We make tank-cleaning equipment and sell it through dealers to farms, food plants and contractors. They want a small tracked robot that washes tanks and pits with high-pressure water, so that nobody has to climb in.

1. Wash: our pump gives 200 bar and 15 L/min. From one standing place the jet must reach the roof, and the walls all round down to 500 mm above the floor.
2. Floor rinse: from the same pump, a strip at least 230 mm wide without gaps. It must work close to the floor, yet keep clear of ledges in travel. Changing between wash and rinse by hand, outside the tank, is acceptable.
3. Driving: 25 m/min on the flat, and ramps of 30 degrees, on wet steel or concrete.
4. Access: lowered on a rope through a 600 mm round manhole. At most 30 kg, for two people to carry.
5. Supply: 48 V DC, 500 W continuous, at the robot's plug. The water hose ends in an M22 x 1.5 nut.
6. View: the operator outside sees ahead, behind and where the jet points, in closed steel tanks and, by radio, in open pits.
7. Environment: IP66; water, mud, food residues and mild detergents up to 40 °C. No oils, solvents or explosive atmospheres.
8. Stop: the button on our control box cuts drive power and water. One failed contact must not allow a restart.
9. Service: dealers change tracks, wheels and sprockets with hand tools, without opening the sealed electrics.
10. Volume 150 a year. Factory cost aim EUR 8,000 without pump, control box and tether; at most EUR 15,000 for tooling.

We have turning, milling, sheet-metal work, welding and assembly in house. Regular suppliers cover castings, forgings, extrusions, rubber and plastic moulding, 3D printing, gears, springs, coatings and circuit boards.

## Design

**What the robot has to withstand**

- Jet recoil: 15 L/min is 0.25 kg/s, and 200 bar drives it at 200 m/s, so 0.25 x 200 = 50 N.
- Ramp: at a design mass of 24.7 kg, 24.7 x 9.81 x sin 30° = 121 N. With 50 N of recoil and 100 N allowed for tether and hose, the tracks must pull 271 N.
- Lowering: 242 N on the rope, taken as 720 N with a snatch.

**Design decisions**

1. **The hull sits between the tracks, with the sprockets high at the rear.** The obvious alternative drives the rear wheels directly, at 43 mm above the floor. A 60 mm motor there would reach down to 13 mm, below the hull floor at 22 mm. Raising the sprocket axis to 122 mm keeps the drives out of the sludge and leaves the hull floor free for electronics. The two drive units lie end to end across the hull, about 9 mm apart, and the robot stays 380 mm wide.

2. **The hull is a folded and welded tub, not a casting.** Patterns or dies for a 300 x 200 mm box would compete with the track mould for the tooling money. Laser-cut 2 mm 304 needs no tool. The stepped deck closes on foam, 3 mm thick and squeezed to 2 mm by spacers. Its screws lie outside the hull walls, so none of them opens a way in.

3. **The track takes the only mould.** It is natural rubber round an aramid cord ply, with cleats outside and lugs inside. Nine sprocket fingers push the lugs. The sprocket is an acetal star between two acetal flanges. Wheels are turned acetal: they don't rust, and turning suits 300 of each a year.

4. **The jet leaves through a 45 degree knee on a turning lance.** A straight lance would have to tilt through 90 degrees, and pan and tilt alone would paint the walls at 30 and 20 degrees a second. The knee turns at 180 degrees a second and sweeps a whole cone in two seconds. With the head tilted up 45 degrees, that cone runs from level to straight up. The price is that recoil no longer passes through the tilt axis: 50 x sin 45° = 35.4 N acts across the knee.

5. **Water rises through the pan axis.** A hose led over to the head would wind round it in a full turn. Instead the pan spindle is drilled for water, with the head's cable beside it, and swivels join the pipes. What passes a swivel's seal is led outside. The 6 x 1 mm pipes see 20 x (3² + 2²)/(3² − 2²) = 52 MPa, which 316 carries easily.

6. **Four fan nozzles on a folding bar rinse the floor.** Lowered by 60 degrees, each fan is 69 mm wide on the floor. At 65 mm pitch, four cover 3 x 65 + 69 = 264 mm; three would cover 199 mm and miss the target. Four 0.65 mm orifices have the area of the lance's one 1.3 mm orifice, so the pump sees the same load. A hand-set selector chooses lance or bar, which costs less than a second powered valve.

7. **Stopping takes two relays in series.** Together they feed the smaller drives, the track brakes, the jet valve and the contactor of the track drives; the valve is shut without current. Each relay needs its own start signal, so one welded contact restarts nothing. The contactor's mirror contact is checked before a start.

8. **Pictures leave by cable and by radio.** Cameras look out of the nose, the rear wall and the head. The video link uses a screened pair in the tether, because radio won't leave a closed steel tank, and two aerials for open pits.

**Torque, axis by axis**

| Axis | Needed | Rated / peak | Carried by |
|---|---|---|---|
| Each track | 135 N x 0.051 m = 6.9 N m | 9 / 18 N m | 35:1 planetary gearbox; two 6002 bearings take the track's pull |
| Pan | 35.4 N x 0.174 m = 6.2 N m | 10 / 15 N m | 200:1 worm and 3:1 gears; two 6008 bearings |
| Tilt | 35.4 N x 0.224 m = 7.9, plus 0.9 for the head's weight; 1.2 is left for friction, to be tested | 10 / 12 N m | 231:1 gearhead and 80:18 teeth; two 6801 bearings |
| Nozzle | friction of seals and swivel, to be tested; the jet's line meets the axis | 0.6 / 1 N m | 1:1 gears; two 6801 bearings |
| Bar lift | 50 N x 0.076 m = 3.8 N m | 5 / 8 N m | 600:1 worm; 12 mm cross shaft |

The pan bearings stand 25 mm apart. A level jet from the raised lance puts about 11 N m on them, or 440 N each, which is small for a 6008.

**Making**

- Hull, deck, side plates: 304, laser-cut, folded where needed. The hull is TIG welded; deck and side plates are screwed on.
- Shafts, axles, spacers: 304, turned. Pieces that hold the jet's water: mostly 316.
- Turret base, yoke, head tray and bearing blocks: 6061, milled. The tilt motor plate is laser-cut first.
- Wheels and flanges: acetal, turned; the star is milled from plate.
- Pan and tilt gears: hobbed steel.
- Head cover, camera bracket, board carrier: sintered PA12, with no tool. Paint seals the cover.
- Boards: one axis board design serves both hull and head.
- Bought: motors, gearboxes, bearings, seals, swivels, valves, hoses, nozzles, cameras, lamps and connectors.

**Assembly and service**

1. Weld the hull and leak test it.
2. Fit the tray with its boards and the lift motor, then cameras, lamps and tether socket.
3. Fit the lift shaft, glands and arms.
4. Fit the track drives from inside and their bearing housings from outside, then side plates, sprockets and wheels. Walk the tracks on with the front axles slid back.
5. Build the turret and head on the deck. Plug in the deck's loom with the deck held up, then close it.
6. Add the spray bar, riser, hoses, lance and aerials.

For service, the front axle's clamping screws are reached ahead of the hull's nose, and its jack screw between the wheels. With the track off, each wheel comes off after one M6 screw and its cap, and the sprocket after four M4 screws. The deck stays shut.

**Check against the brief**

1. Wash: met by geometry. The raised knee is 350 mm above the floor, and the jet sweeps from level to vertical through a full turn. Aerials must be down. Throw on a dirty wall is to be tested.
2. Rinse: width met, 264 mm. Gaps aren't ruled out: the fans overlap by 4 mm, and at 62 degrees instead of 65 they part. To be tested at 200 bar; wider fans are the remedy. Folded up, the bar's shelf is 107 mm above the floor.
3. Speed: met; 560 degrees a second on a 102 mm pitch circle gives 30 m/min. Ramp: torque met; grip missed. The slope alone needs a friction of 0.58, and every 10 N of drag from tether and hose adds 0.05. With the 100 N allowed for, it takes 221 / (242 x cos 30°) = 1.05, more than wet steel or concrete gives rubber. On such ramps, whose top must be within reach, the lowering rope must stay on the eye and take those 221 N from above, while the robot climbs in reverse; what the tracks climb without it is to be tested. The miss stays open until the buyer agrees to the rope.
4. Manhole: size met; lifting eye met by the sum, to be proved. A torn wall would drop 24.7 kg, so the eye stands on the manifold's 6 mm pad, which runs across the rear wall almost to both sides of the hull. A snatch bends the pad with 720 x 192 / 4 = 34,560 N mm, which is 160 MPa in its 36 x 6 mm section; 304 yields at about 210. The bare 2 mm wall would see nine times as much in the same strip. Before release the eye must hold a proof load of at least those 720 N. The eye hangs the robot nose down, but some 18 degrees off plumb. With aerials folded the section is then about 380 x 340 mm, a 510 mm diagonal. Mass: 24.7 kg by design, to be confirmed on the scales.
5. Supply: not shown; two 120 W track motors and a fully loaded 150 W converter give 390 W, which draws about 460 W at 85 % efficiency. Below 78 % it would pass 500 W, so the draw must be measured. Short drive peaks go above 500 W; the buyer must say if the supply bears them, or the drivers' limits must drop. The inlet is M22 x 1.5.
6. View: to be tested. There are three cameras, with cable and radio, but the head's camera only nods, so its lens is 100 degrees wide: it shows 50 degrees to each side, and the jet swings 45.
7. IP66: to be tested. Heat in the shut hull at 40 °C must be worked out, and bare aluminium tried in the detergents.
8. Stop: no restart, met by the circuit; to be proved by fault tests. If the only contactor welds, though, the track drivers stay live and just the brakes hold: a second in series is needed.
9. Service: met; the 12 mm axle slide gives the track 23 mm of slack, and its lugs need 18 to clear the wheel.
10. Cost: not costed. The sheet hull, single mould, printed cover, hand selector and shared axis board serve it. Parts and track mould must be quoted against the EUR 8,000 and 15,000.

**Weak spots still open**

- The pan may turn only with the head raised; level, the lance would meet the riser. No catch prevents that, so the controller's block needs a fault test.
- The tilt has no brake. Its gearhead's friction must hold the head's 0.9 x 18 / 80 = 0.2 N m once the jet has stopped; to be measured, and a brake added if it slips.
- The track has no recoil spring, so a jammed stone loads the axles directly; they must be sized for it, or a spring added.
- A hard knock on the lowered spray bar meets a self-locking worm, which can't give way; it needs a shear pin or slipping clutch.
- Steps higher than the front axle, at 43 mm, depend on the cleats' grip.
- The lowered spray bar hides much of the nose camera's view above level. With the head level, its camera must then show the way ahead over the bar.

design.py (build123d, millimetres) builds the pieces and their assembly, and ends with product, the parts list, where each made piece names the folder of its shop programs. Its other words: bodies: what moves as one, the first standing still; joins: how the copies of a body hold; joints: a tree, each at 0 in the pose drawn; stops: copies that meet at the end of a range; couples: gears, screws, belts and cables; followers: pushed along until they touch; rolls: how it runs on the floor; cables: drawn only; order: each copy with the way it comes from, and how far; show: about six seconds of the product at work; along: threaded on before the wire is fixed; pushed: stays until it is moved on; yearly: how many are made in a year; spec: the ratings, loads, sizes and flows of such a product; drives: what moves each axis; tools: tool points with their payload; unit: two parts of one bought reducer or screw. Part 1 of 5:

FILE: design.py
"""Tracked water-jet tank cleaning robot: 200 bar, tethered, 48 V. x forward, y to its left, z up."""

import functools
from math import acos, asin, atan2, cos, degrees, dist, hypot, pi, radians, sin, sqrt, tan

from build123d import *


SIDES = (-1, 1)  # right, left
UP, DOWN, FORE, AFT, LEFT, RIGHT = (0, 0, 1), (0, 0, -1), (1, 0, 0), (-1, 0, 0), (0, 1, 0), (0, -1, 0)
PITCH = {2: 0.4, 2.5: 0.45, 3: 0.5, 4: 0.7, 5: 0.8, 6: 1, 8: 1.25, 10: 1.5}
CLEAR = {2: 2.4, 2.5: 2.9, 3: 3.4, 4: 4.5, 5: 5.5, 6: 6.6}
B6001, B6002, B6008, B6801, B618_6 = (12, 28, 8), (15, 32, 9), (40, 68, 15), (12, 21, 5), (6, 13, 3.5)  # bore, outside, width
PRESS, SOFT_PRESS = 0.02, 0.08
PIVOT_HOLE, PIN_HOLE = 6.1, 4.98  # turns on a 6 mm shoulder screw; grips a 5 mm dowel pin
HUB_KEYWAY, PAN_KEYWAY, SECTOR_KEYWAY, PINION_KEYWAY = (5, 9.8), (6, 22.8), (4, 7.8), {6: (2, 4), 8: (2, 5)}  # DIN 6885: width, and reach from the axis

# Running gear: axes as (x, z), places along y as distances from the middle plane
REAR_AXLE, MID_AXLE, FRONT_AXLE, DRIVE_AXIS = (-173, 43), (-9, 33), (173, 43), (-126, 122)
WHEEL_D, MID_WHEEL_D, SPROCKET_D, WHEEL_W, WHEEL_Y = 70, 50, 98, 52, 131
TRACK_W, TRACK_Y, BELT_T, CLEAT_H, CLEAT_ROWS, FIRST_ROW = 66, 157, 4, 4, 28, 83
CLEAT_W, CLEAT_PITCH = 14, 26
LUG_W, LUG_H, GROOVE_W = 14, 6.5, 16  # drive lugs and their groove in the wheels
CORD_W, CORD_T, NOSE_W = 60, 1, 1.5  # the track's aramid ply, and the mould's noses that it lies on
SPROCKET_TEETH, FLANGE_PCD, SPROCKET_ANGLE, HUB_PCD, HUB_D, HUB_L = 9, 80, 263, 29, 38, 22
HUB_FLATS, LIMITER = 32, (6, 9, 1)  # the square that drives the sprocket; shank, flange and flange height of the sleeves on the hub's screws
WHEEL_SEAL, WHEEL_BEARINGS, AXLE_L, CAP_BOSS = (16, 28, 7), (7.5, 30), 38.2, 8  # from the wheel's inner face; the axle leaves 0.2 of end play
PLATE_Y, PLATE_T, PLATE_NOSE = 116, 5, (161, 45)
SLOT_X, SLOT_Z, AXLE_SCREW_X, JACK_X, JACK_W, JACK_H, JACK_L = (155, 187), 10.5, 6, 141, 8, 9, 35
SPACERS, SPIGOT_D = [(-146, 40), (11, 40), (-30, 116), (72, 96)], 8
STAY, STAY_L, STAY_T, STAY_SCREW_X = (111, 23), 52, 10, 19  # (x, z) of the bar that ties the plate's nose to the hull, level with its floor
GEARBOX_D, GEARBOX_PCD, GEARBOX_PILOT, GEARBOX_GASKET_T, NOSE_D, HOUSING_L, HUB_Y, TRACK_RATIO = 58, 48, 32, 0.5, 38, 49, 148, 35

# Hull: 2 mm tub with a welded rim, and a stepped deck on a foam gasket
SHEET_T, RIM_T, GASKET_T, SQUEEZE, DECK_SPACER_D = 2, 4, 3, 1, 7
DECK_BENDS = (0, 13, -4, 13, 0)  # radii on the deck's face, hollow if negative; deck, gasket and rim share their centres, so the gap stays even
HULL_Y, HULL_REAR, HULL_NOSE, FLOOR_Z = 98, -161, 141, 22
WALL_Y = HULL_Y - SHEET_T
GEARBOX_Y = WALL_Y - 0.8 * GEARBOX_GASKET_T
REAR_DECK, MID_DECK = 160, 136
DECK_LINE = [(-173, REAR_DECK), (-77, REAR_DECK), (-57, MID_DECK), (56, MID_DECK), (154, 77)]
RIM_TOP = SHEET_T + GASKET_T - SQUEEZE  # under the deck's face
RIM_Y, RIM_NOSE_Y, RIM_TAIL_Y, RIM_NARROWS, REAR_BAR_W, DECK_SCREW_Y = 114, 101, 54, 92, 8, 107
POST_SCREW_X = (-34, -21)
RIM_JOINT, GASKET_JOINT = -136, -116  # x of the butt joints to the flat rear pieces: welded and ground flush in the rim, glued in the gasket
DECK_SCREWS = ([(x, s * DECK_SCREW_Y) for x in (-150, -98, 12, 44, 82) for s in SIDES]
               + [(-167.5, y) for y in (-34, 0, 34)] + [(149, y) for y in (-88, -30, 30, 88)])
POST_SCREWS = [(x, s * DECK_SCREW_Y) for s in SIDES for x in POST_SCREW_X]
VENT, CABLE_GLAND, AERIAL_LEADS = (20, -60), (-96, 70), [(-45, s * 86) for s in SIDES]
REAR_EYES, NOSE_EYES, SOCKET = [(0, 62), (-28, 62)], [(0, 40), (-24, 40), (24, 40)], (30, 90)  # (y, z) of a camera and its lamps, and of the tether
TOW_EYE, LUG_T = (-189, 152), 6

# Board tray and what stands on it
TRAY_T, TRAY_X, TRAY_Y, STANDOFF_H, BOARD_T, BOARD_CORNER = 4, (-149, 134), 84, 10, 1.6, 3
TRAY_Z = FLOOR_Z + SHEET_T + TRAY_T
STUDS, TRAY_WASHER_T = [(-142, -45), (-45, 72), (126, -72), (126, 10)], 1.6
CONTROL_BOARD, CONTROL_SIZE, CONTROL_HOLES = (-88, -46), (92, 72), (84, 64)
HULL_BOARD, AXIS_SIZE, AXIS_HOLES = (-6, -54), (62, 42), (54, 34)
CONTROL_PLUGS = {"tether": (7, 31), "contactor": (27, 30), "right driver": (5, 22), "left driver": (20, 22), "supply": (4, 11), "head": (41, 13), "hull": (41, -11),
                 "riser": (9, -18), "brakes": (4, -30), "lamps": (19, -31), "video": (32, -31)}  # all ahead of the track drives, where a hand reaches them
AXIS_PLUGS = {"bus": (26.5, 0), "motor 1": (-13.5, -17), "motor 2": (5, -17), "leak": (18.5, -17), "spare": (-27, -5.5), "camera": (-27, 5.5)}
DRIVERS, DRIVER_SIZE = [(-98, 16), (-98, 60)], (68, 40, 20)
CONVERTER, CONVERTER_SIZE = (72, -52), (68, 56, 24)
VIDEO_LINK, VIDEO_SIZE = (66, 2), (56, 40, 16)
CONTACTOR, CONTACTOR_SIZE = (-16, 58), (28, 28, 24)
EAR_OUT, EAR_T = 4, 2.5

# Pan stage
PAN_X, BASE_Z, BASE_H, BASE_X, BASE_Y = -5, MID_DECK, 21, (-47, 59), 46
BARREL_D, BARREL_L, PAN_SEAL, BASE_SCREWS, BASE_REBATE, PAN_SEAT = 80, 26, (48, 68, 7), (72, 68), (4, 1.5), 67.99
TURRET_LAMP_Y, EYE_LEAD_X = -28, 46
GREASE_SCREW, GREASE_Y = (8, 17.5), -37  # (x, z) on the base's right side; behind it a drilling rises to the gap under the yoke
PAN_MODULE, PAN_TEETH, PAN_PINION_TEETH, PAN_GEAR_W, PAN_HUB = 1.5, 54, 18, 10, 2
PAN_CENTRES = PAN_MODULE * (PAN_TEETH + PAN_PINION_TEETH) / 2
PAN_GEAR_Z = BASE_Z - BARREL_L - PAN_HUB - PAN_GEAR_W
PAN_THREAD_L, PILLAR_L, PAN_PLATE_T, PAN_MOTOR_HOLES, HOME_R = 12, 45, 4, 28, 34
SPINDLE_Z, PAN_PLATE_Z = PAN_GEAR_Z - PAN_THREAD_L, MID_DECK - SHEET_T - PILLAR_L - PAN_PLATE_T
YOKE_Z, YOKE_D, YOKE_T, YOKE_PILOT = 158.5, 84, 11.5, 2
YOKE_SCREWS = [(8, 15), (-8, 15), (17, 0), (7, -15.5)]
LEAD_HOLE, LEAD_D = (-5, -12.5), 7  # the head's cable, through the spindle
SWIVEL_PORT = 30  # under the spindle
STRIKER_R, TOGGLE_R, TOGGLE_L, TOGGLE_W, TOGGLE_T, TOGGLE_SWING = HOME_R, 74, 44, 5, 8, 11  # the pan's stop: a screw under the gear swings a toggle over, and meets it 183 degrees either way
DECK_SOCKET, DECK_SOCKET_SIZE, DECK_PLUG_L, HOME_TOP = (PAN_X, 66), (30, 30, 14), 30, PAN_GEAR_Z - 4.6
LOOM_D, LOOM_CLIP = 7, (12, 79, TRAY_Z + 5)

# Head: u ahead of the tilt axis, y, and w above it
TILT_X, TILT_Z = -55, 192
COVER_LINE = [(-30, -17), (103, -17), (103, 55), (91, 67), (66, 67), (-30, 44)]
COVER_Y, COVER_WALL, COVER_EDGE, COVER_FACET, REAR_FACET = 50, 3, 4, 9, 12
COVER_SWING, COVER_RELIEF_H = (174, 180), 10  # a cone about the pan axis, by its two diameters, takes the foot of the cover's rear corners clear of the bulkhead
HEAD_REAR, HEAD_FRONT, HEAD_BOTTOM = COVER_LINE[0][0], COVER_LINE[1][0], COVER_LINE[0][1]
HEAD_FLOOR, HEAD_RIM, HEAD_CORNER, HEAD_PLAY, COVER_SCREW_U, COVER_SCREW_W = -13.5, -6.5, 16, 0.3, (1, 70), -9.2
SEAL_CORD, SEAL_GAP = 2.5, 1.9  # the window's O-ring, thick enough for a printed piece's scatter
COVER_CORD, COVER_GAP, COVER_LEAD_IN = 3, 2, (1.1, 2)  # sponge cord: 0.15 N a millimetre bows the wall 0.02, and the cover slides with under 90 N
HEAD_DRAIN, HEAD_WEEPS, HEAD_PROBE = (-10, 32.5), [(68, 33), (64, 21)], (9, 30)
LEDGE_U, LEDGE_Y, LEDGE_H, COVER_PIN, COVER_PIN_D, COVER_PIN_L, COVER_PIN_HOLE = 95.2, (15, 23), 5, (97.8, 19), 2, 6, 2.2  # beside the lance the cover stands on the tray's rim, on a dowel
WINDOW_W, WINDOW_D, WINDOW_BOSS, WINDOW_RING, WINDOW_PCD, PANE_D, PANE_T = 33.5, 48, 7, 4, 42, 35, 3
PYLON_Y, PYLON_R, HUB_Y_END, YOKE_HUB_D, TUNNEL_Y = 9, 13, -17, 22, (-17.5, 12)  # the tunnel's round corners lie beside the yoke's arm
TUNNEL = [(23, 20), (32, -5), (41.5, -11)]  # front end and roof of each step, clear of the arm down to the tilt's stop
TUNNEL_REAR, TUNNEL_WALL = -20, 2.5
CHEEK_Y, TILT_SEATS = (-32, 22), (-26.5, 22)  # the tilt housing's sides, and the outer faces of its bearings
HOUSING_SCREWS = [(u, (a + b) / 2) for u in (-16, 18) for a, b in zip(CHEEK_Y, TUNNEL_Y)]
TOE_U, TOE_Y, TOE_TOP, TOE_SCREWS = (46.5, 55), 14, -6, [(51, -18), (51, 18)]  # two pads ahead of the tunnel, whose screws take the jet's moment before it reaches the sealed face
HEAD_BOARD, HEAD_BOARD_W = (-3.5, 5), 28
TILT_TEETH, TILT_PINION_TEETH, SECTOR_TEETH, GEAR_W, TILT_RANGE, PINION_ANGLE = 80, 18, 15, 6, 45, 47  # module 1
TILT_CENTRES = (TILT_TEETH + TILT_PINION_TEETH) / 2
TILT_MOTOR = (TILT_CENTRES * cos(radians(PINION_ANGLE)), TILT_CENTRES * sin(radians(PINION_ANGLE)))
MOTOR_PLATE_T, MOTOR_PLATE_SCREWS, TILT_MOTOR_PCD, SECTOR_Y, TILT_PIN_Y = 3, [(-15, 12), (0, 16.5), (17, 8)], 22, -41.5, -12.5
STEADY_FOOT, STEADY_H, STEADY_T = 11, 7, 4.3  # the pinion's outer bearing, about the motor's axis: where its foot begins, and its web's height and thickness
STEADY_SCREWS, STEADY_PINS = [(17, -8), (17, 8)], [(17, -14), (17, 14)]
STEADY_PIN_FIT, STEADY_PIN_ROOM = 3.02, 0.5  # in the motor plate one dowel has a hole, and the other a slot with so much room each way along their line
STOP_R, STOP_SLOT, STOP_SWING = 24, 8.8, TILT_RANGE + 1  # an M5 screw's head runs in a slot of the sector, and stops the tilt a degree past its range
SMALL_SEAL, LANCE_SEAL = (12, 18, 3), (16, 22, 3)
SWIVEL_D, SWIVEL_COLLAR, SWIVEL_L, SWIVEL_SIDE, PAN_SWIVEL_D, WEEP_ANGLE, WEEP_BACK = 16, 5, 15, 8, 24, 50, 5.5
TUBE_SEAT, TUBE_NUT = 3, 13  # twin-ferrule ends for 6 mm tube: its seat lies so far under the body's skin, and the nut ends so far over it
BLOCK_U, BLOCK_Y, BLOCK_TOP, BLOCK_SCREWS = (57, 86), 13, 13.5, [(66, -9.5), (66, 9.5), (79, -9.5), (79, 9.5)]
ROLL_TEETH, ROLL_ANGLE, ROLL_GEAR_U, ROLL_MOTOR_PCD, RIB_T, SPINDLE_U = 24, 154, 88.5, 17, 3, (55, 99.5)  # module 1
SPINDLE_NECK = 18  # behind the lance's gear; it leaves the front bearing's outer ring free for the press
LANCE_D, LANCE_END, KNEE_U, KNEE_ANGLE, PORT_L = 12, 216, 224, 45, 8
LANCE_BORE, PILOT_D, PILOT_U, PILOT_FLOOR = 4, 7, 85.2, 84  # the lance's pilot presses an O-ring on the floor of the spindle's port
COLLAR_U, COLLAR_FLATS, COLLAR_D, NUT_U, NUT_FLATS, NUT_HEX_L = (88.5, 92), 13, 14.4, (94.5, 121), 17, 6  # its hexagon in the spindle, and the M16 x 1 nut that holds it
CAMERA_U, CAMERA_RANGE, SERVO_Y, SERVO_HOLES, BRACKET_SCREWS, BRACKET_TOP = 93, 30, 17, (-19.5, 8.5), [(76, -5), (76, 7)], 58  # the pivot lies close behind the pane

# Lifting frame and spray bar
LIFT_AXIS, LIFT_RANGE, BUSH_SCREWS, BUSH_T = (118, 47), 60, (15, 17), 5
ARM_Y, ARM_T, ARM_X, ARM_SCREW_X, SHELF_Z, SHELF_X, SHELF_T = 102.5, 8, (109, 138), (114, 123), 107, (109, 153), 3
BAR_X, BAR_W, BAR_L, BAR_BORE, NOZZLE_PITCH, BAR_SCREWS = 140.5, 25, 224, 10.5, 65, (16, 130)
BAR_Z, BAR_PORT_Y = SHELF_Z + SHELF_T + BAR_W / 2, NOZZLE_PITCH / 2
LIFT_MOTOR_Y, LIFT_FEET = 38, [(u, y) for u in (-21, 13) for y in (-5, 35)]
GLAND_FLANGE, GLAND_FLATS, GLAND_SEAL_T, GLAND_NUT = 3, 27, 1, 40

# Water riser, strainer line and aerials
RISER, MANIFOLD_Z, MANIFOLD_L, MANIFOLD_W, INLET_Z = (-180, 66), (96, 148), 35, 40, 116
PAD_SIZE, PAD_HOLES, PAD_ARM, MANIFOLD_X = (42, 56), (30, 32), (156, 36), HULL_REAR - LUG_T - MANIFOLD_L  # the arm's reach from the riser toward the right, and its height
CAVITY, SENSOR_X = [(18.5, 25), (13, 34)], -184  # the jet valve's cavity over its M20 x 1.5 thread, as (diameter, depth)
HANDLE_Z, STRAINER_Z, TEE_Z, OUTLET_Z, OUTLET_X = 188, 223, 262, (270, 285), -14
LINE_Y, LINE_Z, BULKHEAD_X, COUPLING_X, PIPE_D, HOSE_GRIP = 44, 171, -92, (-164, -126), 6, 10
THIN_HOSE = [(-212, RISER[1], OUTLET_Z[0]), (-238, 65, 263), (-262, 62, 244), (-273, 57, 216), (-263, 50, 187), (-238, 45, 173), (-212, LINE_Y, LINE_Z)]
HOSE_CLIP, HOSE_SLOPE, CLIP_DROP, CLIP_TAB = (-112, -66, 184), 20, 14, (5.6, 7.6)  # holds the spray bar's hose over the rear deck
DECK_CLIP, DECK_CLIP_TURN, CLIP_WASHER_T = (-22, -79), -28, 1.6  # a second clip keeps the hose down under the head's sweep, and leaves it a free bow for the lift
VALVE_PLUG, VALVE_PLUG_SLOPE, VALVE_PLUG_L = (-142, 72, 191), 48, 26
HULL_DRAIN, HULL_PROBE, PROBE_PIN_Z, TRAY_GUTTER = (8, -10), (-14, 22), 3, (-11, -1)
WEEP_D, WEEP_BORE, WEEP_R, WEEP_TURN, WEEP_SEAL, FUNNEL = 4, 4.3, 19, -90, (4, 12, 6), (16, 18)  # the pan swivel's weep pipe, beside the feed; mouth and height of its socket in the floor
AERIAL_PIVOT, AERIAL_D, AERIAL_L, AERIAL_ANGLES, POST_Y, POST_T = (-63, 177), 18, 271, (1.5, 40.5), 102, 10
AERIAL_TOP, HEEL, AERIAL_PIN_R = 41, (15, 12), 14.7  # a heel on the knuckle meets a pin at this angle, which keeps the rod out of the head's sweep


# ---------------------------------------------------------------- drawing aids

def polar(r, angle, centre=(0, 0)):
    return centre[0] + r * cos(radians(angle)), centre[1] + r * sin(radians(angle))


def ring_of(d, count, first=0):
    return [polar(d / 2, first + 360 * k / count) for k in range(count)]


def corners(size, centre=(0, 0)):
    return [(centre[0] + a * size[0] / 2, centre[1] + b * size[1] / 2) for a in SIDES for b in SIDES]


def at(x=0, y=0, z=0, way=UP, turn=0):
    """A place whose own z points along way."""
    way = Vector(way).normalized()
    ahead = LEFT if abs(way.X) > 0.99 else Vector(FORE) - way * way.X
    return Plane((x, y, z), x_dir=ahead, z_dir=way).location * Rot(0, 0, turn)


def outline(points, plane=Plane.XY):
    """A face through corners (a, b); (a, b, r) rounds the corner, (a, b, -c) chamfers it."""
    stops = []
    for k, corner in enumerate(points):
        here, size = Vector(corner[:2]), corner[2] if len(corner) > 2 else 0
        back, on = ((Vector(p[:2]) - here).normalized() for p in (points[k - 1], points[(k + 1) % len(points)]))
        half = radians(back.get_angle(on)) / 2
        leg = size / tan(half) if size > 0 else -size
        crown = here + (back + on).normalized() * (size / sin(half) - size) if size > 0 else None
        stops.append((here + back * leg, crown, here + on * leg))
    edges = []
    for (start, crown, end), following in zip(stops, stops[1:] + stops[:1]):
        if crown is not None:
            edges.append(Edge.make_three_point_arc(start, crown, end))
        elif (end - start).length > 1e-6:
            edges.append(Edge.make_line(start, end))
        if (following[0] - end).length > 1e-6:
            edges.append(Edge.make_line(end, following[0]))
    return plane * Face(Wire(edges))


def prism(face, way, length, mode=Mode.ADD):
    extrude(face, amount=length, dir=way, mode=mode)


def side_view(points, y0, y1, mode=Mode.ADD):
    """Extrudes an outline in (x, z) from y0 to y1."""
    prism(outline(points, Plane.XZ.offset(-y0)), LEFT, y1 - y0, mode)


def block(xs, ys, zs, r=0, mode=Mode.ADD):
    plan = [(xs[0], ys[0], r), (xs[1], ys[0], r), (xs[1], ys[1], r), (xs[0], ys[1], r)]
    prism(outline(plan, Plane.XY.offset(zs[0])), UP, zs[1] - zs[0], mode)


def turned(*steps, place=None, mode=Mode.ADD):
    """Revolves corners (diameter, z) or (diameter, z, chamfer) about the z of place."""
    place = place or Location()
    section = outline([(s[0] / 2, s[1], -s[2] if len(s) > 2 else 0) for s in steps], Plane.XZ)
    revolve(place * section, Axis.Z.located(place), mode=mode)


def rod(d, start, way, length, mode=Mode.ADD):
    turned((0, 0), (d, 0), (d, length), (0, length), place=at(*start, way), mode=mode)


def hole(d, start, way, depth):
    rod(d, start, way, depth, Mode.SUBTRACT)


def drilled(d, start, way, depth):
    """A blind hole that ends in the drill's point."""
    turned((0, 0), (d, 0), (d, depth), (0, depth + 0.18 * d), place=at(*start, way), mode=Mode.SUBTRACT)


def tapped(m, start, way, depth, pitch=None):
    """A blind thread, with its core hole two pitches deeper."""
    pitch = pitch or PITCH[m]
    hole(m, start, way, depth)
    drilled(m - pitch, start, way, depth + 2 * pitch)


def countersunk(m, start, way, depth):
    """A clearance hole for an ISO 10642 head."""
    head, d = 2.24 * m, CLEAR[m]
    turned((0, 0), (head, 0), (d, (head - d) / 2), (d, depth), (0, depth), place=at(*start, way), mode=Mode.SUBTRACT)


def hexagon(flats, z0, z1, place=None, mode=Mode.ADD):
    place = place or Location()
    prism(place * outline(ring_of(flats / cos(pi / 6), 6), Plane.XY.offset(z0)), Axis.Z.located(place).direction, z1 - z0, mode)


def slot(a, b, width, plane=Plane.XY):
    """A face with round ends about a and b."""
    turn, r = degrees(atan2(b[1] - a[1], b[0] - a[0])), width / 2
    box = [polar(r * sqrt(2), turn + k, c) for c, k in ((b, -45), (b, 45), (a, 135), (a, 225))]
    return outline([(*p, r) for p in box], plane)


def keyseat(d, width, depth, z0, z1):
    """A DIN 6885 seat on the +x side of a shaft."""
    prism(slot((0, z0 + width / 2), (0, z1 - width / 2), width, Plane.YZ.offset(d / 2 - depth)), FORE, depth + 1, Mode.SUBTRACT)


def keyway(width, reach, z0, z1):
    block((0, reach), (-width / 2, width / 2), (z0, z1), mode=Mode.SUBTRACT)


def wrap(circles):
    """The angles at which a band leaves each circle (centre, radius) for the next, anticlockwise."""
    pairs = zip(circles, circles[1:] + circles[:1])
    return [degrees(atan2(b[1] - a[1], b[0] - a[0]) - acos((ra - rb) / dist(a, b))) for (a, ra), (b, rb) in pairs]


def band(circles, plane=Plane.XY):
    """The face inside a band round the circles."""
    leaves, edges = wrap(circles), []
    for k, (centre, r) in enumerate(circles):
        come, sweep, (following, r2) = leaves[k - 1], (leaves[k] - leaves[k - 1]) % 360, circles[(k + 1) % len(circles)]
        edges.append(Edge.make_three_point_arc(*(polar(r, come + sweep * f, centre) for f in (0, 0.5, 1))))
        edges.append(Edge.make_line(polar(r, leaves[k], centre), polar(r2, leaves[k], following)))
    return plane * Face(Wire(edges))


BACKLASH = 0.1


def gear_face(module, teeth):
    """Involute teeth of 20 degrees, the first on +x."""
    pitch_r = module * teeth / 2
    base, root, tip = pitch_r * cos(radians(20)), pitch_r - 1.25 * module, pitch_r + module
    involute = lambda r: tan(acos(min(base / r, 1))) - acos(min(base / r, 1))
    half = lambda r: degrees((pi * module / 2 - BACKLASH) / (2 * pitch_r) + involute(pitch_r) - involute(r))
    low, edges = max(base, root), []
    for k in range(teeth):
        spot = lambda r, side, n=k: polar(r, 360 * n / teeth + side * half(r))
        for side in SIDES:
            edges.append(Edge.make_three_point_arc(spot(low, side), spot((low + tip) / 2, side), spot(tip, side)))
            if low > root:
                edges.append(Edge.make_line(spot(root, side), spot(low, side)))
        edges.append(Edge.make_three_point_arc(spot(tip, -1), spot(tip, 0), spot(tip, 1)))
        edges.append(Edge.make_three_point_arc(spot(root, 1), polar(root, 360 * (k + 0.5) / teeth), spot(root, -1, k + 1)))
    return Face(Wire(edges))


def deck_line(down):
    """The corners (x, z, radius) of the deck's line, so far under its face."""
    slopes = [atan2(b[1] - a[1], b[0] - a[0]) for a, b in zip(DECK_LINE, DECK_LINE[1:])]
    out = []
    for (x, z), r, a, b in zip(DECK_LINE, DECK_BENDS, slopes[:1] + slopes, slopes + slopes[-1:]):
        reach = down / cos((b - a) / 2)
        out.append((x + reach * sin((a + b) / 2), z - reach * cos((a + b) / 2), abs(r - down) if r else 0))
    return out


def height(line, x):
    a, b = next(((a, b) for a, b in zip(line, line[1:]) if x <= b[0]), line[-2:])
    return a[1] + (x - a[0]) * (b[1] - a[1]) / (b[0] - a[0])


def on_deck(x, y, down=0):
    rise = (height(DECK_LINE, x + 0.5) - height(DECK_LINE, x - 0.5))
    return at(x, y, height(DECK_LINE, x), (-rise, 0, 1)) * Pos(0, 0, -down)


def deck_sheet(down, t, screw_d, joint=None):
    """A sheet that follows the deck's line: its outline and screw holes; rim and gasket are open in the middle, and end at a joint."""
    side_view(deck_line(down) + deck_line(down + t)[::-1], -RIM_Y, RIM_Y)
    for s in SIDES:
        block((HULL_REAR - 30, HULL_REAR), sorted((s * RIM_TAIL_Y, s * 130)), (100, 170), 3, Mode.SUBTRACT)
        notch = [(0, s * RIM_NOSE_Y, 3), (100, s * RIM_NOSE_Y), (100, s * 130), (0, s * 130)]
        prism(on_deck(RIM_NARROWS, 0, -1) * outline(notch), -Axis.Z.located(on_deck(RIM_NARROWS, 0)).direction, 12, Mode.SUBTRACT)
    if joint:
        block((HULL_REAR - 30, joint), (-130, 130), (100, 170), mode=Mode.SUBTRACT)
        block((HULL_REAR + REAR_BAR_W, RIM_NARROWS - 20), (-WALL_Y, WALL_Y), (60, 170), 2, Mode.SUBTRACT)
        nose = [(-78, -WALL_Y), (-68, -WALL_Y), (-62, 6 - WALL_Y), (0, 6 - WALL_Y, 4), (0, WALL_Y - 6, 4), (-62, WALL_Y - 6), (-68, WALL_Y), (-78, WALL_Y)]
        prism(on_deck(HULL_NOSE - 3, 0, -1) * outline(nose), -Axis.Z.located(on_deck(HULL_NOSE, 0)).direction, 12, Mode.SUBTRACT)
    for x, y in DECK_SCREWS + POST_SCREWS:
        turned((0, 1), (screw_d, 1), (screw_d, -10), (0, -10), place=on_deck(x, y), mode=Mode.SUBTRACT)


def rear_piece(t, screw_d, joint):
    """The flat piece that closes rim or gasket to a ring."""
    half = [(HULL_REAR + REAR_BAR_W, WALL_Y, 2), (joint, WALL_Y, 0), (joint, RIM_Y, 0), (HULL_REAR, RIM_Y, 0), (HULL_REAR, RIM_TAIL_Y, 3), (DECK_LINE[0][0], RIM_TAIL_Y, 0)]
    prism(outline(half + [(x, -y, r) for x, y, r in half[::-1]]), UP, t)
    for x, y in DECK_SCREWS:
        if x < joint:
            hole(screw_d, (x, y, 0), UP, t)


# ---------------------------------------------------------------- hull

def make_hull_floor():
    """Rear wall, floor and nose in one strip, welded between the side walls."""
    under, t = deck_line(RIM_TOP + RIM_T), SHEET_T
    rear, nose = height(under, HULL_REAR), height(under, HULL_NOSE)
    with BuildPart() as p:
        side_view([(HULL_REAR, rear), (HULL_REAR, FLOOR_Z, 2 * t), (HULL_NOSE, FLOOR_Z, 2 * t), (HULL_NOSE, nose), (HULL_NOSE - t, nose),
                   (HULL_NOSE - t, FLOOR_Z + t, t), (HULL_REAR + t, FLOOR_Z + t, t), (HULL_REAR + t, rear)], -WALL_Y, WALL_Y)
        for d, (y, z) in [(12.2, spot) for spot in REAR_EYES] + [(16.2, SOCKET)]:
            hole(d, (HULL_REAR, y, z), FORE, t)
        for y, z in NOSE_EYES:
            hole(12.2, (HULL_NOSE, y, z), AFT, t)
        hole(12.2, (*HULL_DRAIN, FLOOR_Z), UP, t)
        hole(FUNNEL[0] + 0.2, (*HULL_WEEP, FLOOR_Z), UP, t)
    return p.part


def make_hull_wall():
    under = deck_line(RIM_TOP + RIM_T)
    with BuildPart() as p:
        top = [(HULL_NOSE, height(under, HULL_NOSE)), *under[3:0:-1], (HULL_REAR, under[0][1])]
        prism(outline([(HULL_REAR, FLOOR_Z, 2 * SHEET_T), (HULL_NOSE, FLOOR_Z, 2 * SHEET_T), *top]), UP, SHEET_T)
        cuts = [(GEARBOX_PILOT + 0.4, DRIVE_AXIS), (20.6, LIFT_AXIS)] + [(SPIGOT_D + 0.2, s) for s in SPACERS]
        for d, spot in cuts + [(CLEAR[4], polar(GEARBOX_PCD / 2, 45 + 90 * k, DRIVE_AXIS)) for k in range(4)]:
            hole(d, (*spot, 0), UP, SHEET_T)
    return p.part


def make_hull_rim():
    """Its tapped holes lie outside the walls, so that no screw opens a way in."""
    with BuildPart() as p:
        deck_sheet(RIM_TOP, RIM_T, 4, RIM_JOINT)
    return p.part


def make_rim_bar():
    with BuildPart() as p:
        rear_piece(RIM_T, 4, RIM_JOINT)
    return p.part


def make_deck_gasket():
    """Closed-cell foam; a spacer on each screw stops the squeeze at a third"""
    with BuildPart() as p:
        deck_sheet(SHEET_T - SQUEEZE, GASKET_T, DECK_SPACER_D + 0.2, GASKET_JOINT)
    return p.part


def make_rear_gasket():
    with BuildPart() as p:
        rear_piece(GASKET_T, DECK_SPACER_D + 0.2, GASKET_JOINT)
    return p.part


def make_deck():
    with BuildPart() as p:
        deck_sheet(0, SHEET_T, CLEAR[4])
        cuts = [(BARREL_D + 0.4, (PAN_X, 0)), (12.2, VENT), (12.2, CABLE_GLAND), (12.2, (BULKHEAD_X, LINE_Y))] + [(7, spot) for spot in AERIAL_LEADS]
        cuts += [(CLEAR[4], c) for c in corners(BASE_SCREWS, (PAN_X, 0))] + [(7, (PAN_X + EYE_LEAD_X, TURRET_LAMP_Y))]
        for d, (x, y) in cuts:
            hole(d, (x, y, height(DECK_LINE, x)), DOWN, SHEET_T)
    return p.part


def make_manifold_pad():
    """Welded to the rear wall, which closes its tapped holes. Its arm crosses the wall under the tow eye, and takes the rope's pull to the hull's sides; y points down"""
    with BuildPart() as p:
        block(*((-side / 2, side / 2) for side in PAD_SIZE), (0, LUG_T), 3)
        block((-PAD_ARM[0], 0), (-PAD_SIZE[1] / 2, PAD_ARM[1] - PAD_SIZE[1] / 2), (0, LUG_T), 3)
        for spot in corners(PAD_HOLES):
            hole(4, (*spot, 0), UP, LUG_T)
    return p.part


def make_tow_eye():
    """Takes the rope that lowers the robot, and the tether's pulling grip; drawn in (x, z) about its hole"""
    wall, r = HULL_REAR - LUG_T - TOW_EYE[0], 15  # it stands on the manifold pad's arm
    with BuildPart() as p:
        prism(outline([(wall, -9), (r, -9, 3), (r, r, 14), (-r, r, 14), (-r, -7, 14), (wall, -43)]), UP, LUG_T)
        hole(16, (0, 0, 0), UP, LUG_T)
    return p.part


STAY_SCREWS = [(STAY[0] + s * STAY_SCREW_X, STAY[1]) for s in SIDES]
PLATE_SCREWS = SPACERS + STAY_SCREWS


def side_plate():
    """The right-hand plate; its outer face is on top."""
    with BuildPart() as p:
        prism(band([(REAR_AXLE, 34), (PLATE_NOSE, 36), (DRIVE_AXIS, 46)]), UP, PLATE_T)
        cuts = [(NOSE_D + 0.6, DRIVE_AXIS), (10.2, REAR_AXLE), (10.2, MID_AXLE)] + [(CLEAR[4], (JACK_X, FRONT_AXLE[1] + s * SLOT_Z)) for s in SIDES]
        for d, spot in cuts + [(CLEAR[4], polar(GEARBOX_PCD / 2, 90 * k, DRIVE_AXIS)) for k in range(4)]:
            hole(d, (*spot, 0), UP, PLATE_T)
        for s in SIDES:
            prism(slot(*((x, FRONT_AXLE[1] + s * SLOT_Z) for x in SLOT_X), CLEAR[4]), UP, PLATE_T, Mode.SUBTRACT)
        for m, spot in [(5, s) for s in PLATE_SCREWS] + [(4, c) for c in corners(BUSH_SCREWS, LIFT_AXIS)]:
            countersunk(m, (*spot, PLATE_T), DOWN, PLATE_T)
    return p.part


def make_right_side_plate():
    return side_plate()


def make_left_side_plate():
    with BuildPart() as p:
        add(mirror(side_plate(), Plane.XZ, mode=Mode.PRIVATE))
    return p.part


def make_plate_spacer():
    """Its spigot is welded tight in the hull's wall, and its thread is blind"""
    length = PLATE_Y - HULL_Y
    with BuildPart() as p:
        turned((0, -SHEET_T), (SPIGOT_D, -SHEET_T, 0.4), (SPIGOT_D, 0), (14, 0, 0.4), (14, length, 0.4), (0, length))
        tapped(5, (0, 0, length), DOWN, 10)
    return p.part


def make_nose_stay():
    """Welded along the hull's lower edge; z runs outward. With both runs at the peak pull of 353 N, the front wheel toes half a degree"""
    gap = PLATE_Y - HULL_Y
    with BuildPart() as p:
        block((-STAY_T / 2, STAY_T / 2), (-STAY_L / 2, STAY_L / 2), (0, gap))
        for s in SIDES:
            tapped(5, (0, s * STAY_SCREW_X, gap), DOWN, 10)
    return p.part


def ears(centre, size):
    return [(centre[0] + s * (size[0] / 2 + EAR_OUT), centre[1]) for s in SIDES]


MODULE_SCREWS = [e for c, size in [*((d, DRIVER_SIZE) for d in DRIVERS), (CONVERTER, CONVERTER_SIZE), (VIDEO_LINK, VIDEO_SIZE), (CONTACTOR, CONTACTOR_SIZE)] for e in ears(c, size)]
BOARD_POSTS = corners(CONTROL_HOLES, CONTROL_BOARD) + corners(AXIS_HOLES, HULL_BOARD)
LIFT_MOTOR_SCREWS = [(LIFT_AXIS[0] + u, LIFT_MOTOR_Y + y) for u, y in LIFT_FEET]


def make_board_tray():
    """Lies flat on the floor, and leads the drivers' heat into it; a gutter lets the water round it reach the drain."""
    with BuildPart() as p:
        block(TRAY_X, (-TRAY_Y, TRAY_Y), (0, TRAY_T), 6)
        block((-28, 22), (-24, 34), (0, TRAY_T), 8, Mode.SUBTRACT)
        block(TRAY_GUTTER, (-TRAY_Y, 0), (0, TRAY_T), mode=Mode.SUBTRACT)
        for d, spots in ((CLEAR[6], STUDS), (3, MODULE_SCREWS + LIFT_MOTOR_SCREWS), (4.2, BOARD_POSTS)):
            for spot in spots:
                hole(d, (*spot, 0), UP, TRAY_T)
    return p.part


def board(size, holes):
    with BuildPart() as p:
        block((-size[0] / 2, size[0] / 2), (-size[1] / 2, size[1] / 2), (0, BOARD_T), BOARD_CORNER)
        for spot in corners(holes):
            hole(3.2, (*spot, 0), UP, BOARD_T)
    return p.part


def make_control_board():
    return board(CONTROL_SIZE, CONTROL_HOLES)


def make_axis_board():
    return board(AXIS_SIZE, AXIS_HOLES)


# ---------------------------------------------------------------- running gear

def track_circles(out):
    return [(REAR_AXLE, WHEEL_D / 2 + out), (FRONT_AXLE, WHEEL_D / 2 + out), (DRIVE_AXIS, SPROCKET_D / 2 + out)]


def track_rows(shift=0):
    """Where each row of cleats, or a spot so many pitches past it, stands on the belt's middle line, and the way that it faces."""
    circles, runs = track_circles(BELT_T / 2), []
    leaves = wrap(circles)
    for k, (centre, r) in enumerate(circles):
        come, sweep, (following, r2) = leaves[k - 1], (leaves[k] - leaves[k - 1]) % 360, circles[(k + 1) % 3]
        a, b = polar(r, leaves[k], centre), polar(r2, leaves[k], following)
        runs.append((radians(sweep) * r, lambda f, c=centre, r=r, come=come, sweep=sweep: (polar(r, come + sweep * f, c), come + sweep * f)))
        runs.append((dist(a, b), lambda f, a=a, b=b, way=leaves[k]: ((a[0] + (b[0] - a[0]) * f, a[1] + (b[1] - a[1]) * f), way)))
    total = sum(length for length, _ in runs)
    first = sum(length for length, _ in runs[:4]) + radians((FIRST_ROW - leaves[1]) % 360) * circles[2][1]
    for row in range(CLEAT_ROWS):
        along = (first + total * (row + shift) / CLEAT_ROWS) % total
        for length, find in runs:
            if along <= length:
                yield find(along / length)
                break
            along -= length


@functools.cache
def make_track_cord():
    """50 aramid cords in the belt's middle, of 15 kN stiffness each: the drive's peak pull of 353 N stretches them 0.05 %"""
    with BuildPart() as p:
        prism(band(track_circles((BELT_T + CORD_T) / 2), Plane.XY.offset(-CORD_W / 2)), UP, CORD_W)
        prism(band(track_circles((BELT_T - CORD_T) / 2), Plane.XY.offset(-CORD_W / 2)), UP, CORD_W, Mode.SUBTRACT)
    return p.part


@functools.cache
def make_track():
    """One ring, moulded round its cord ply: rows of three cleats outside; inside, a lug to each row, which drives and guides."""
    half, skin = TRACK_W / 2, BELT_T / 2
    cleat = [(0, -8), (skin + CLEAT_H, -6.5, 2.5), (skin + CLEAT_H, 6.5, 2.5), (0, 8)]
    lug = [(-0.5, -10.5), (-skin - LUG_H, -7.5, 2.5), (-skin - LUG_H, 7.5, 2.5), (-0.5, 10.5)]
    blocks = [(cleat, k * CLEAT_PITCH, CLEAT_W) for k in (-1, 0, 1)] + [(lug, 0, LUG_W)]
    nose, cord = [(x, s * NOSE_W / 2) for x, s in ((-skin - 1, -1), (-0.4 * CORD_T, -1), (-0.4 * CORD_T, 1), (-skin - 1, 1))], make_track_cord()
    with BuildPart() as p:
        prism(band(track_circles(BELT_T), Plane.XY.offset(-half)), UP, TRACK_W)
        prism(band(track_circles(0), Plane.XY.offset(-half)), UP, TRACK_W, Mode.SUBTRACT)
        for shape, middle, width in blocks:
            extrude([Pos(*spot, middle - width / 2) * Rot(0, 0, way) * outline(shape) for spot, way in track_rows()], amount=width, dir=UP)
        extrude([Pos(*spot, -half) * Rot(0, 0, way) * outline(nose) for spot, way in track_rows(0.5)], amount=TRACK_W, dir=UP, mode=Mode.SUBTRACT)
        add(cord, mode=Mode.SUBTRACT)
    return p.part


def wheel(d, recess):
    """Two 6001 bearings against shoulders, each behind a lip seal; the groove passes the track's drive lugs."""
    seat, inner, outer = B6001[1] - SOFT_PRESS, WHEEL_BEARINGS[0] + B6001[2], WHEEL_BEARINGS[1]
    a, b, root = (WHEEL_W - GROOVE_W) / 2, (WHEEL_W + GROOVE_W) / 2, d - 2 * LUG_H - 1
    face = [(recess, WHEEL_W, 1), (recess, WHEEL_W - 4), (seat, WHEEL_W - 4, 0.5)] if recess else [(seat, WHEEL_W, 0.5)]
    with BuildPart() as p:
        turned((seat, 0, 0.5), (d, 0, 1), (d, a), (root, a), (root, b), (d, b), (d, WHEEL_W, 1), *face,
               (seat, outer), (19, outer), (19, inner), (seat, inner))
    return p.part


def make_front_wheel():
    return wheel(WHEEL_D, 0)


def make_rear_wheel():
    return wheel(WHEEL_D, 56)


def make_middle_wheel():
    return wheel(MID_WHEEL_D, 38)


AXLE_FOOT = WHEEL_Y - PLATE_Y - PLATE_T
AXLE_SHOULDER = AXLE_FOOT + WHEEL_BEARINGS[0]


def make_stub_axle():
    end = AXLE_FOOT + AXLE_L
    with BuildPart() as p:
        turned((0, -18), (10, -18, 1), (10, 0), (22, 0, 0.5), (22, AXLE_FOOT - 2, 0.5), (WHEEL_SEAL[0], AXLE_FOOT - 2), (WHEEL_SEAL[0], AXLE_SHOULDER, 0.6),
               (12, AXLE_SHOULDER), (12, end, 0.5), (0, end))
        tapped(6, (0, 0, end), DOWN, 12)
    return p.part


def make_front_axle():
    """Its foot slides along the side plate's slots to tension the track."""
    end = AXLE_FOOT + AXLE_L
    with BuildPart() as p:
        turned((0, 0), (32, 0, 0.5), (32, AXLE_FOOT - 2, 0.5), (WHEEL_SEAL[0], AXLE_FOOT - 2), (WHEEL_SEAL[0], AXLE_SHOULDER, 0.6), (12, AXLE_SHOULDER), (12, end, 0.5), (0, end))
        tapped(6, (0, 0, end), DOWN, 12)
        for spot in corners((2 * AXLE_SCREW_X, 2 * SLOT_Z)):
            hole(4, (*spot, 0), UP, AXLE_FOOT - 2)
    return p.part


def make_jack_block():
    """Takes the screw that pushes the front axle forward"""
    with BuildPart() as p:
        block((-JACK_W / 2, JACK_W / 2), (-15, 15), (0, JACK_H))
        hole(5, (-JACK_W / 2, 0, 4.7), FORE, JACK_W)
        for s in SIDES:
            hole(4, (0, s * SLOT_Z, 0), UP, JACK_H)
    return p.part


def make_hub_cap():
    """Holds the inner ring on the axle; the outer seal runs on its boss, and its rim shields that seal from the jet."""
    with BuildPart() as p:
        turned((CLEAR[6], 0), (WHEEL_SEAL[0], 0, 0.6), (WHEEL_SEAL[0], CAP_BOSS), (27, CAP_BOSS), (27, CAP_BOSS + 3, 0.5), (CLEAR[6], CAP_BOSS + 3))
    return p.part


FLANGE_T = (WHEEL_W - GROOVE_W) / 2


def make_sprocket():
    """Nine fingers push the track's drive lugs; it is screwed between the two flanges. Its square bore takes the peak of 18 N m with 8 MPa"""
    step, tip, root = 360 / SPROCKET_TEETH, SPROCKET_D / 2, SPROCKET_D / 2 - LUG_H - 2
    finger = [(root, -7, 4.2), (tip, -5, 3), (tip, 5, 3), (root, 7, 4.2)]
    with BuildPart() as p:
        prism(outline([(*polar(hypot(x, y), k * step + degrees(atan2(y, x))), r) for k in range(SPROCKET_TEETH) for x, y, r in finger]), UP, GROOVE_W)
        prism(outline([(*c, 5.5) for c in ring_of(HUB_FLATS * sqrt(2), 4)]), UP, GROOVE_W, Mode.SUBTRACT)
        for spot in ring_of(FLANGE_PCD, SPROCKET_TEETH):
            hole(4.2, (*spot, 0), UP, GROOVE_W)
    return p.part


def make_inner_flange():
    with BuildPart() as p:
        turned((44, 0, 0.5), (SPROCKET_D, 0, 1), (SPROCKET_D, FLANGE_T, 0.5), (44, FLANGE_T, 0.5))
        for spot in ring_of(FLANGE_PCD, SPROCKET_TEETH):
            hole(4, (*spot, 0), UP, FLANGE_T)
    return p.part


HUB_RECESS = 6


def make_outer_flange():
    seat, web = HUB_Y + HUB_L - TRACK_Y - GROOVE_W / 2, FLANGE_T - HUB_RECESS
    with BuildPart() as p:
        turned((HUB_D + 0.1, 0, 0.5), (SPROCKET_D, 0, 0.5), (SPROCKET_D, FLANGE_T, 1), (46, FLANGE_T, 1), (46, web), (20, web), (20, seat), (HUB_D + 0.1, seat))
        for spot in ring_of(FLANGE_PCD, SPROCKET_TEETH):
            hole(CLEAR[4], (*spot, 0), UP, FLANGE_T)
            hole(8, (*spot, FLANGE_T), DOWN, 4)
        for spot in ring_of(HUB_PCD, 4):
            hole(LIMITER[0] + 0.1, (*spot, seat), UP, web - seat)
    return p.part


def hub_blank():
    with BuildPart() as p:
        turned((15, 0, 0.5), (HUB_D, 0, 0.5), (HUB_D, HUB_L, 0.5), (15, HUB_L, 0.5))
    return p.part


def make_sprocket_hub():
    """Four flats drive the sprocket, and the round corners centre the outer flange; the screws only keep it on"""
    half = (HUB_FLATS - 0.05) / 2
    with BuildPart() as p:
        add(hub_blank())
        block((-half, half), (-half, half), (0, HUB_L), mode=Mode.INTERSECT)
        keyway(*HUB_KEYWAY, 0, HUB_L)
        for spot in ring_of(HUB_PCD, 4, 45):
            tapped(4, (*spot, HUB_L), DOWN, 11)
    return p.part


def make_shaft_washer():
    with BuildPart() as p:
        turned((CLEAR[6], 0), (19, 0), (19, 3, 0.5), (CLEAR[6], 3))
    return p.part


DRIVE_SEAL, INNER_6002, GEARBOX_SCREW_Y = (18, 32, 7), 5, 13.5
OUTER_6002 = HOUSING_L - DRIVE_SEAL[2] - 1 - B6002[2]


def make_drive_housing():
    """Two 6002 bearings take the track's pull off the gearbox, whose pilot enters the inner one's seat. It is screwed to the gearbox through the wall, and the side plate to it"""
    gap, seat, width = PLATE_Y - HULL_Y, B6002[1] - PRESS, B6002[2]
    with BuildPart() as p:
        turned((38, 0), (GEARBOX_D, 0, 0.5), (GEARBOX_D, gap, 0.5), (NOSE_D, gap), (NOSE_D, HOUSING_L, 0.5), (seat, HOUSING_L, 0.5), (seat, OUTER_6002), (27, OUTER_6002),
               (27, INNER_6002 + width), (seat, INNER_6002 + width), (seat, 1.6, 0.3), (38, 1.6))
        for spot in ring_of(GEARBOX_PCD, 4, 45):
            hole(CLEAR[4], (*spot, 0), UP, gap)
            hole(7.5, (*spot, GEARBOX_SCREW_Y), UP, gap - GEARBOX_SCREW_Y)
        for spot in ring_of(GEARBOX_PCD, 4):
            tapped(4, (*spot, gap), DOWN, 10)
    return p.part


def make_gearbox_gasket():
    """Between gearbox and wall; it seals round the four screws"""
    with BuildPart() as p:
        rod(GEARBOX_D, (0, 0, 0), UP, GEARBOX_GASKET_T)
        for d, spot in [(GEARBOX_PILOT + 0.4, (0, 0))] + [(CLEAR[4], s) for s in ring_of(GEARBOX_PCD, 4, 45)]:
            hole(d, (*spot, 0), UP, GEARBOX_GASKET_T)
    return p.part


DRIVE_KEY, HUB_KEY = (-20, -4), (HUB_Y - HULL_Y + 2, HUB_Y - HULL_Y + 20)


def make_drive_shaft():
    collar, hub, clip = OUTER_6002 + B6002[2], HUB_Y - HULL_Y, INNER_6002
    end = hub + HUB_L - 0.3
    with BuildPart() as p:
        turned((0, -22), (11.98, -22, 0.5), (11.98, -1), (15, -1, 0.5), (15, clip - 1.1), (14.3, clip - 1.1), (14.3, clip), (15, clip), (15, collar),
               (DRIVE_SEAL[0], collar), (DRIVE_SEAL[0], hub, 0.5), (14.98, hub), (14.98, end, 0.5), (0, end))
        keyseat(12, 4, 2.5, *DRIVE_KEY)
        keyseat(15, 5, 3, *HUB_KEY)
        tapped(6, (0, 0, end), DOWN, 12)
    return p.part


# ---------------------------------------------------------------- pan stage

UPPER_6008 = BASE_H - PAN_SEAL[2] - B6008[2]


def base_foot(out):
    """The corners of the face on which the turret base stands, grown by out."""
    inset = BASE_REBATE[0] - out
    return [(x, s * (BASE_Y - inset), 6 + out) for x, s in ((BASE_X[0] + inset, -1), (BASE_X[1] - inset, -1), (BASE_X[1] - inset, 1), (BASE_X[0] + inset, 1))]

def make_turret_base():
    """Bearing housing of the pan spindle, with a lamp in its face. An O-ring in its rebate seals all the holes under it."""
    seat, width, rebate = PAN_SEAT, B6008[2], BASE_REBATE[1]
    with BuildPart() as p:
        plan = [(BASE_X[0], -BASE_Y, 10), (BASE_X[1], -BASE_Y, 6), (BASE_X[1], BASE_Y, 6), (BASE_X[0], BASE_Y, 10)]
        prism(outline(plan, Plane.XY.offset(rebate)), UP, BASE_H - rebate)
        prism(outline(base_foot(0)), UP, rebate)
        rod(BARREL_D, (0, 0, 0), DOWN, BARREL_L)
        turned((0, BASE_H), (seat + 1, BASE_H), (seat, BASE_H - 0.5), (seat, UPPER_6008), (61, UPPER_6008), (61, width - BARREL_L), (seat, width - BARREL_L),
               (seat, 0.5 - BARREL_L), (seat + 1, -BARREL_L), (0, -BARREL_L), mode=Mode.SUBTRACT)
        for spot in corners(BASE_SCREWS):
            tapped(4, (*spot, 0), UP, 10)
        tapped(12, (BASE_X[1], TURRET_LAMP_Y, BASE_H / 2), AFT, 13, 1)
        hole(8.5, (EYE_LEAD_X, TURRET_LAMP_Y, 0), UP, BASE_H / 2)
        x, z = GREASE_SCREW  # grease pressed in here keeps grit from the pan's seal
        tapped(3, (x, -BASE_Y, z), LEFT, BASE_Y + GREASE_Y - 1.5)
        drilled(2, (x, GREASE_Y, BASE_H), DOWN, BASE_H - z + 1.5)
    return p.part


def make_pan_sleeve():
    """Between the inner rings, so that the ring nut's force doesn't pass through the balls"""
    length = UPPER_6008 + BARREL_L - B6008[2]
    with BuildPart() as p:
        turned((40.1, 0, 0.5), (47, 0, 0.3), (47, length, 0.3), (40.1, length, 0.5))
    return p.part


SPINDLE_L, PAN_KEY = YOKE_Z + YOKE_PILOT - SPINDLE_Z, (PAN_THREAD_L + 1, PAN_THREAD_L + 11)


def make_pan_spindle():
    """Water rises through its middle, the head's cable beside it"""
    shoulder = BASE_Z + BASE_H - PAN_SEAL[2] - SPINDLE_Z
    with BuildPart() as p:
        turned((7, 0), (40, 0, 1), (40, shoulder), (PAN_SEAL[0], shoulder, 0.5), (PAN_SEAL[0], SPINDLE_L, 0.5), (15, SPINDLE_L), (15, SPINDLE_L - 1.2), (7, SPINDLE_L - 1.2))
        tapped(10, (0, 0, 0), UP, 11, 1)
        hole(LEAD_D, (*LEAD_HOLE, 0), UP, SPINDLE_L)
        keyseat(40, 6, 3.5, *PAN_KEY)
        for spot in YOKE_SCREWS:
            tapped(5, (*spot, SPINDLE_L), DOWN, 10)
    return p.part


def make_pan_gear():
    with BuildPart() as p:
        prism(gear_face(PAN_MODULE, PAN_TEETH), UP, PAN_GEAR_W)
        rod(48, (0, 0, PAN_GEAR_W), UP, PAN_HUB)
        hole(40.06, (0, 0, 0), UP, PAN_GEAR_W + PAN_HUB)
        keyway(*PAN_KEYWAY, 0, PAN_GEAR_W + PAN_HUB)
        hole(4.1, (0, HOME_R, 0), UP, 3)
        hole(4, (STRIKER_R, 0, 0), UP, PAN_GEAR_W)
    return p.part


def pinion(module, teeth, width, bore):
    with BuildPart() as p:
        prism(gear_face(module, teeth), UP, width)
        hole(bore, (0, 0, 0), UP, width)
        keyway(*PINION_KEYWAY[bore], 0, width)
    return p.part


def make_pan_pinion():
    return pinion(PAN_MODULE, PAN_PINION_TEETH, PAN_GEAR_W, 8)


TOGGLE_STOP = Vector(TOGGLE_L - 10, (TOGGLE_W + 8.5) / 2).rotate(Axis.Z, TOGGLE_SWING)
TOGGLE_STOPS = [(TOGGLE_STOP.X - TOGGLE_R, s * TOGGLE_STOP.Y) for s in SIDES]
SOCKET_SCREWS = [(DECK_SOCKET[0] - PAN_X, DECK_SOCKET[1] + s * (DECK_SOCKET_SIZE[0] / 2 + EAR_OUT)) for s in SIDES]


def make_pan_motor_plate():
    """Hangs under the deck on four pillars, and also carries the pan's stop and the deck's socket; the motor's holes have play for setting the mesh"""
    x, y, tail, end = BASE_SCREWS[0] / 2 + 9, BASE_SCREWS[1] / 2 + 9, -TOGGLE_R - 9, SOCKET_SCREWS[1][1] + 5
    with BuildPart() as p:
        prism(outline([(-x, y, 8), (tail, 9, 8), (tail, -9, 8), (-x, -y, 8), (-21, -PAN_CENTRES - 21, 6), (21, -PAN_CENTRES - 21, 6), (x, -y, 8), (x, y, 8), (15, y, 6), (15, end, 6), (-15, end, 6), (-15, y, 6)]), UP, PAN_PLATE_T)
        cuts = [(59.5, (0, 0)), (16.6, (0, -PAN_CENTRES)), (4, (0, HOME_R))] + [(CLEAR[4], c) for c in corners((PAN_MOTOR_HOLES,) * 2, (0, -PAN_CENTRES))]
        for d, spot in cuts + [(5, s) for s in TOGGLE_STOPS + [(-TOGGLE_R, 0)]] + [(3, s) for s in SOCKET_SCREWS]:
            hole(d, (*spot, 0), UP, PAN_PLATE_T)
        for spot in corners(BASE_SCREWS):
            countersunk(4, (*spot, 0), UP, PAN_PLATE_T)
    return p.part


def make_stop_toggle():
    """Gives way to the striker until it lies on one of two screws, so that the pan has its whole turn and no more.
    It is long and leans little, so the striker meets its flank: it turns at any friction under 1.3, and is greased as well"""
    with BuildPart() as p:
        prism(slot((0, 0), (TOGGLE_L - TOGGLE_W / 2, 0), TOGGLE_W), UP, TOGGLE_T)
        rod(14, (0, 0, 0), UP, TOGGLE_T)
        fillet(p.edges().filter_by(Axis.Z).filter_by_position(Axis.X, 6, 7).filter_by(lambda e: abs(e.center().Y) > 1), 3)
        hole(PIVOT_HOLE, (0, 0, 0), UP, TOGGLE_T)
    return p.part


YOKE_EYE, LEAD_SLOT = (TILT_X - PAN_X, TILT_Z - YOKE_Z), (LEAD_HOLE, (LEAD_HOLE[0] - 16, LEAD_HOLE[1]))
STEM_ANGLE = degrees(atan2(YOKE_EYE[1] - YOKE_PILOT, YOKE_EYE[0]))
TILT_RINGS, TILT_GROOVE = (-5.5, 5.5), (14.4, 2)  # for an O-ring on each side of the waterway
WATERWAY_D, WATERWAY_SPOT = 5, (6, 5.5)  # its drill starts square on a spot face (diameter, depth), whose mouth lies inside the spindle's O-ring


def make_yoke():
    """A turntable with one leaning arm, which is drilled for the water"""
    u, w = YOKE_EYE
    crest = polar(6.5, STEM_ANGLE - 90, (0, YOKE_PILOT))
    along = lambda z: (crest[0] + (z - crest[1]) / tan(radians(STEM_ANGLE)), z)
    heel = (-YOKE_D / 2, YOKE_T + 5)
    touch = degrees(atan2(heel[1] - w, heel[0] - u) - acos(PYLON_R / dist(heel, YOKE_EYE)))
    with BuildPart() as p:
        with BuildSketch(Plane.XZ) as arm:
            add(outline([(8, YOKE_T - 1), (8, YOKE_T), (*along(YOKE_T), 20), along(w + 1), YOKE_EYE, polar(PYLON_R, touch, YOKE_EYE), (*heel, 7), (heel[0], YOKE_T), (heel[0] + 2, YOKE_T), (heel[0] + 2, YOKE_T - 1)]))
            with Locations(YOKE_EYE):
                Circle(PYLON_R)
            fillet(arm.vertices().sort_by_distance((u + PYLON_R, w, 0))[0], 7)
        extrude(amount=PYLON_Y, both=True)
        rod(YOKE_D, (0, 0, 0), UP, YOKE_T)
        rod(YOKE_HUB_D, (u, -PYLON_Y, w), RIGHT, -PYLON_Y - HUB_Y_END)
        hole(12, (u, HUB_Y_END, w), LEFT, PYLON_Y - HUB_Y_END)
        for y in TILT_RINGS:
            hole(TILT_GROOVE[0], (u, y - TILT_GROOVE[1] / 2, w), LEFT, TILT_GROOVE[1])
        hole(5, (u, TILT_PIN_Y, w - PYLON_R), UP, 2 * PYLON_R)
        hole(PAN_SEAL[0] + 0.05, (0, 0, 0), UP, YOKE_PILOT)
        way = Vector(u, 0, w - YOKE_PILOT)
        for d, depth in (WATERWAY_SPOT, (WATERWAY_D, way.length)):
            hole(d, Vector(0, 0, YOKE_PILOT) - way.normalized() * d, way, depth + d)
        prism(slot(*LEAD_SLOT, LEAD_D), UP, YOKE_T, Mode.SUBTRACT)
        for spot in YOKE_SCREWS:
            hole(CLEAR[5], (*spot, 0), UP, YOKE_T)
            hole(9.5, (*spot, YOKE_T), DOWN, 5.5)
    return p.part


# ---------------------------------------------------------------- head

def head_outline(inset, z):
    """The cover's room seen from above, made smaller by inset."""
    edge = COVER_WALL + inset
    ends = ((HEAD_REAR + edge, -1), (HEAD_FRONT - edge, -1), (HEAD_FRONT - edge, 1), (HEAD_REAR + edge, 1))
    return outline([(u, s * (COVER_Y - edge), HEAD_CORNER - inset) for u, s in ends], Plane.XY.offset(z))


def head_plan(inset, z0, z1, mode=Mode.ADD):
    prism(head_outline(inset, z0), UP, z1 - z0, mode)
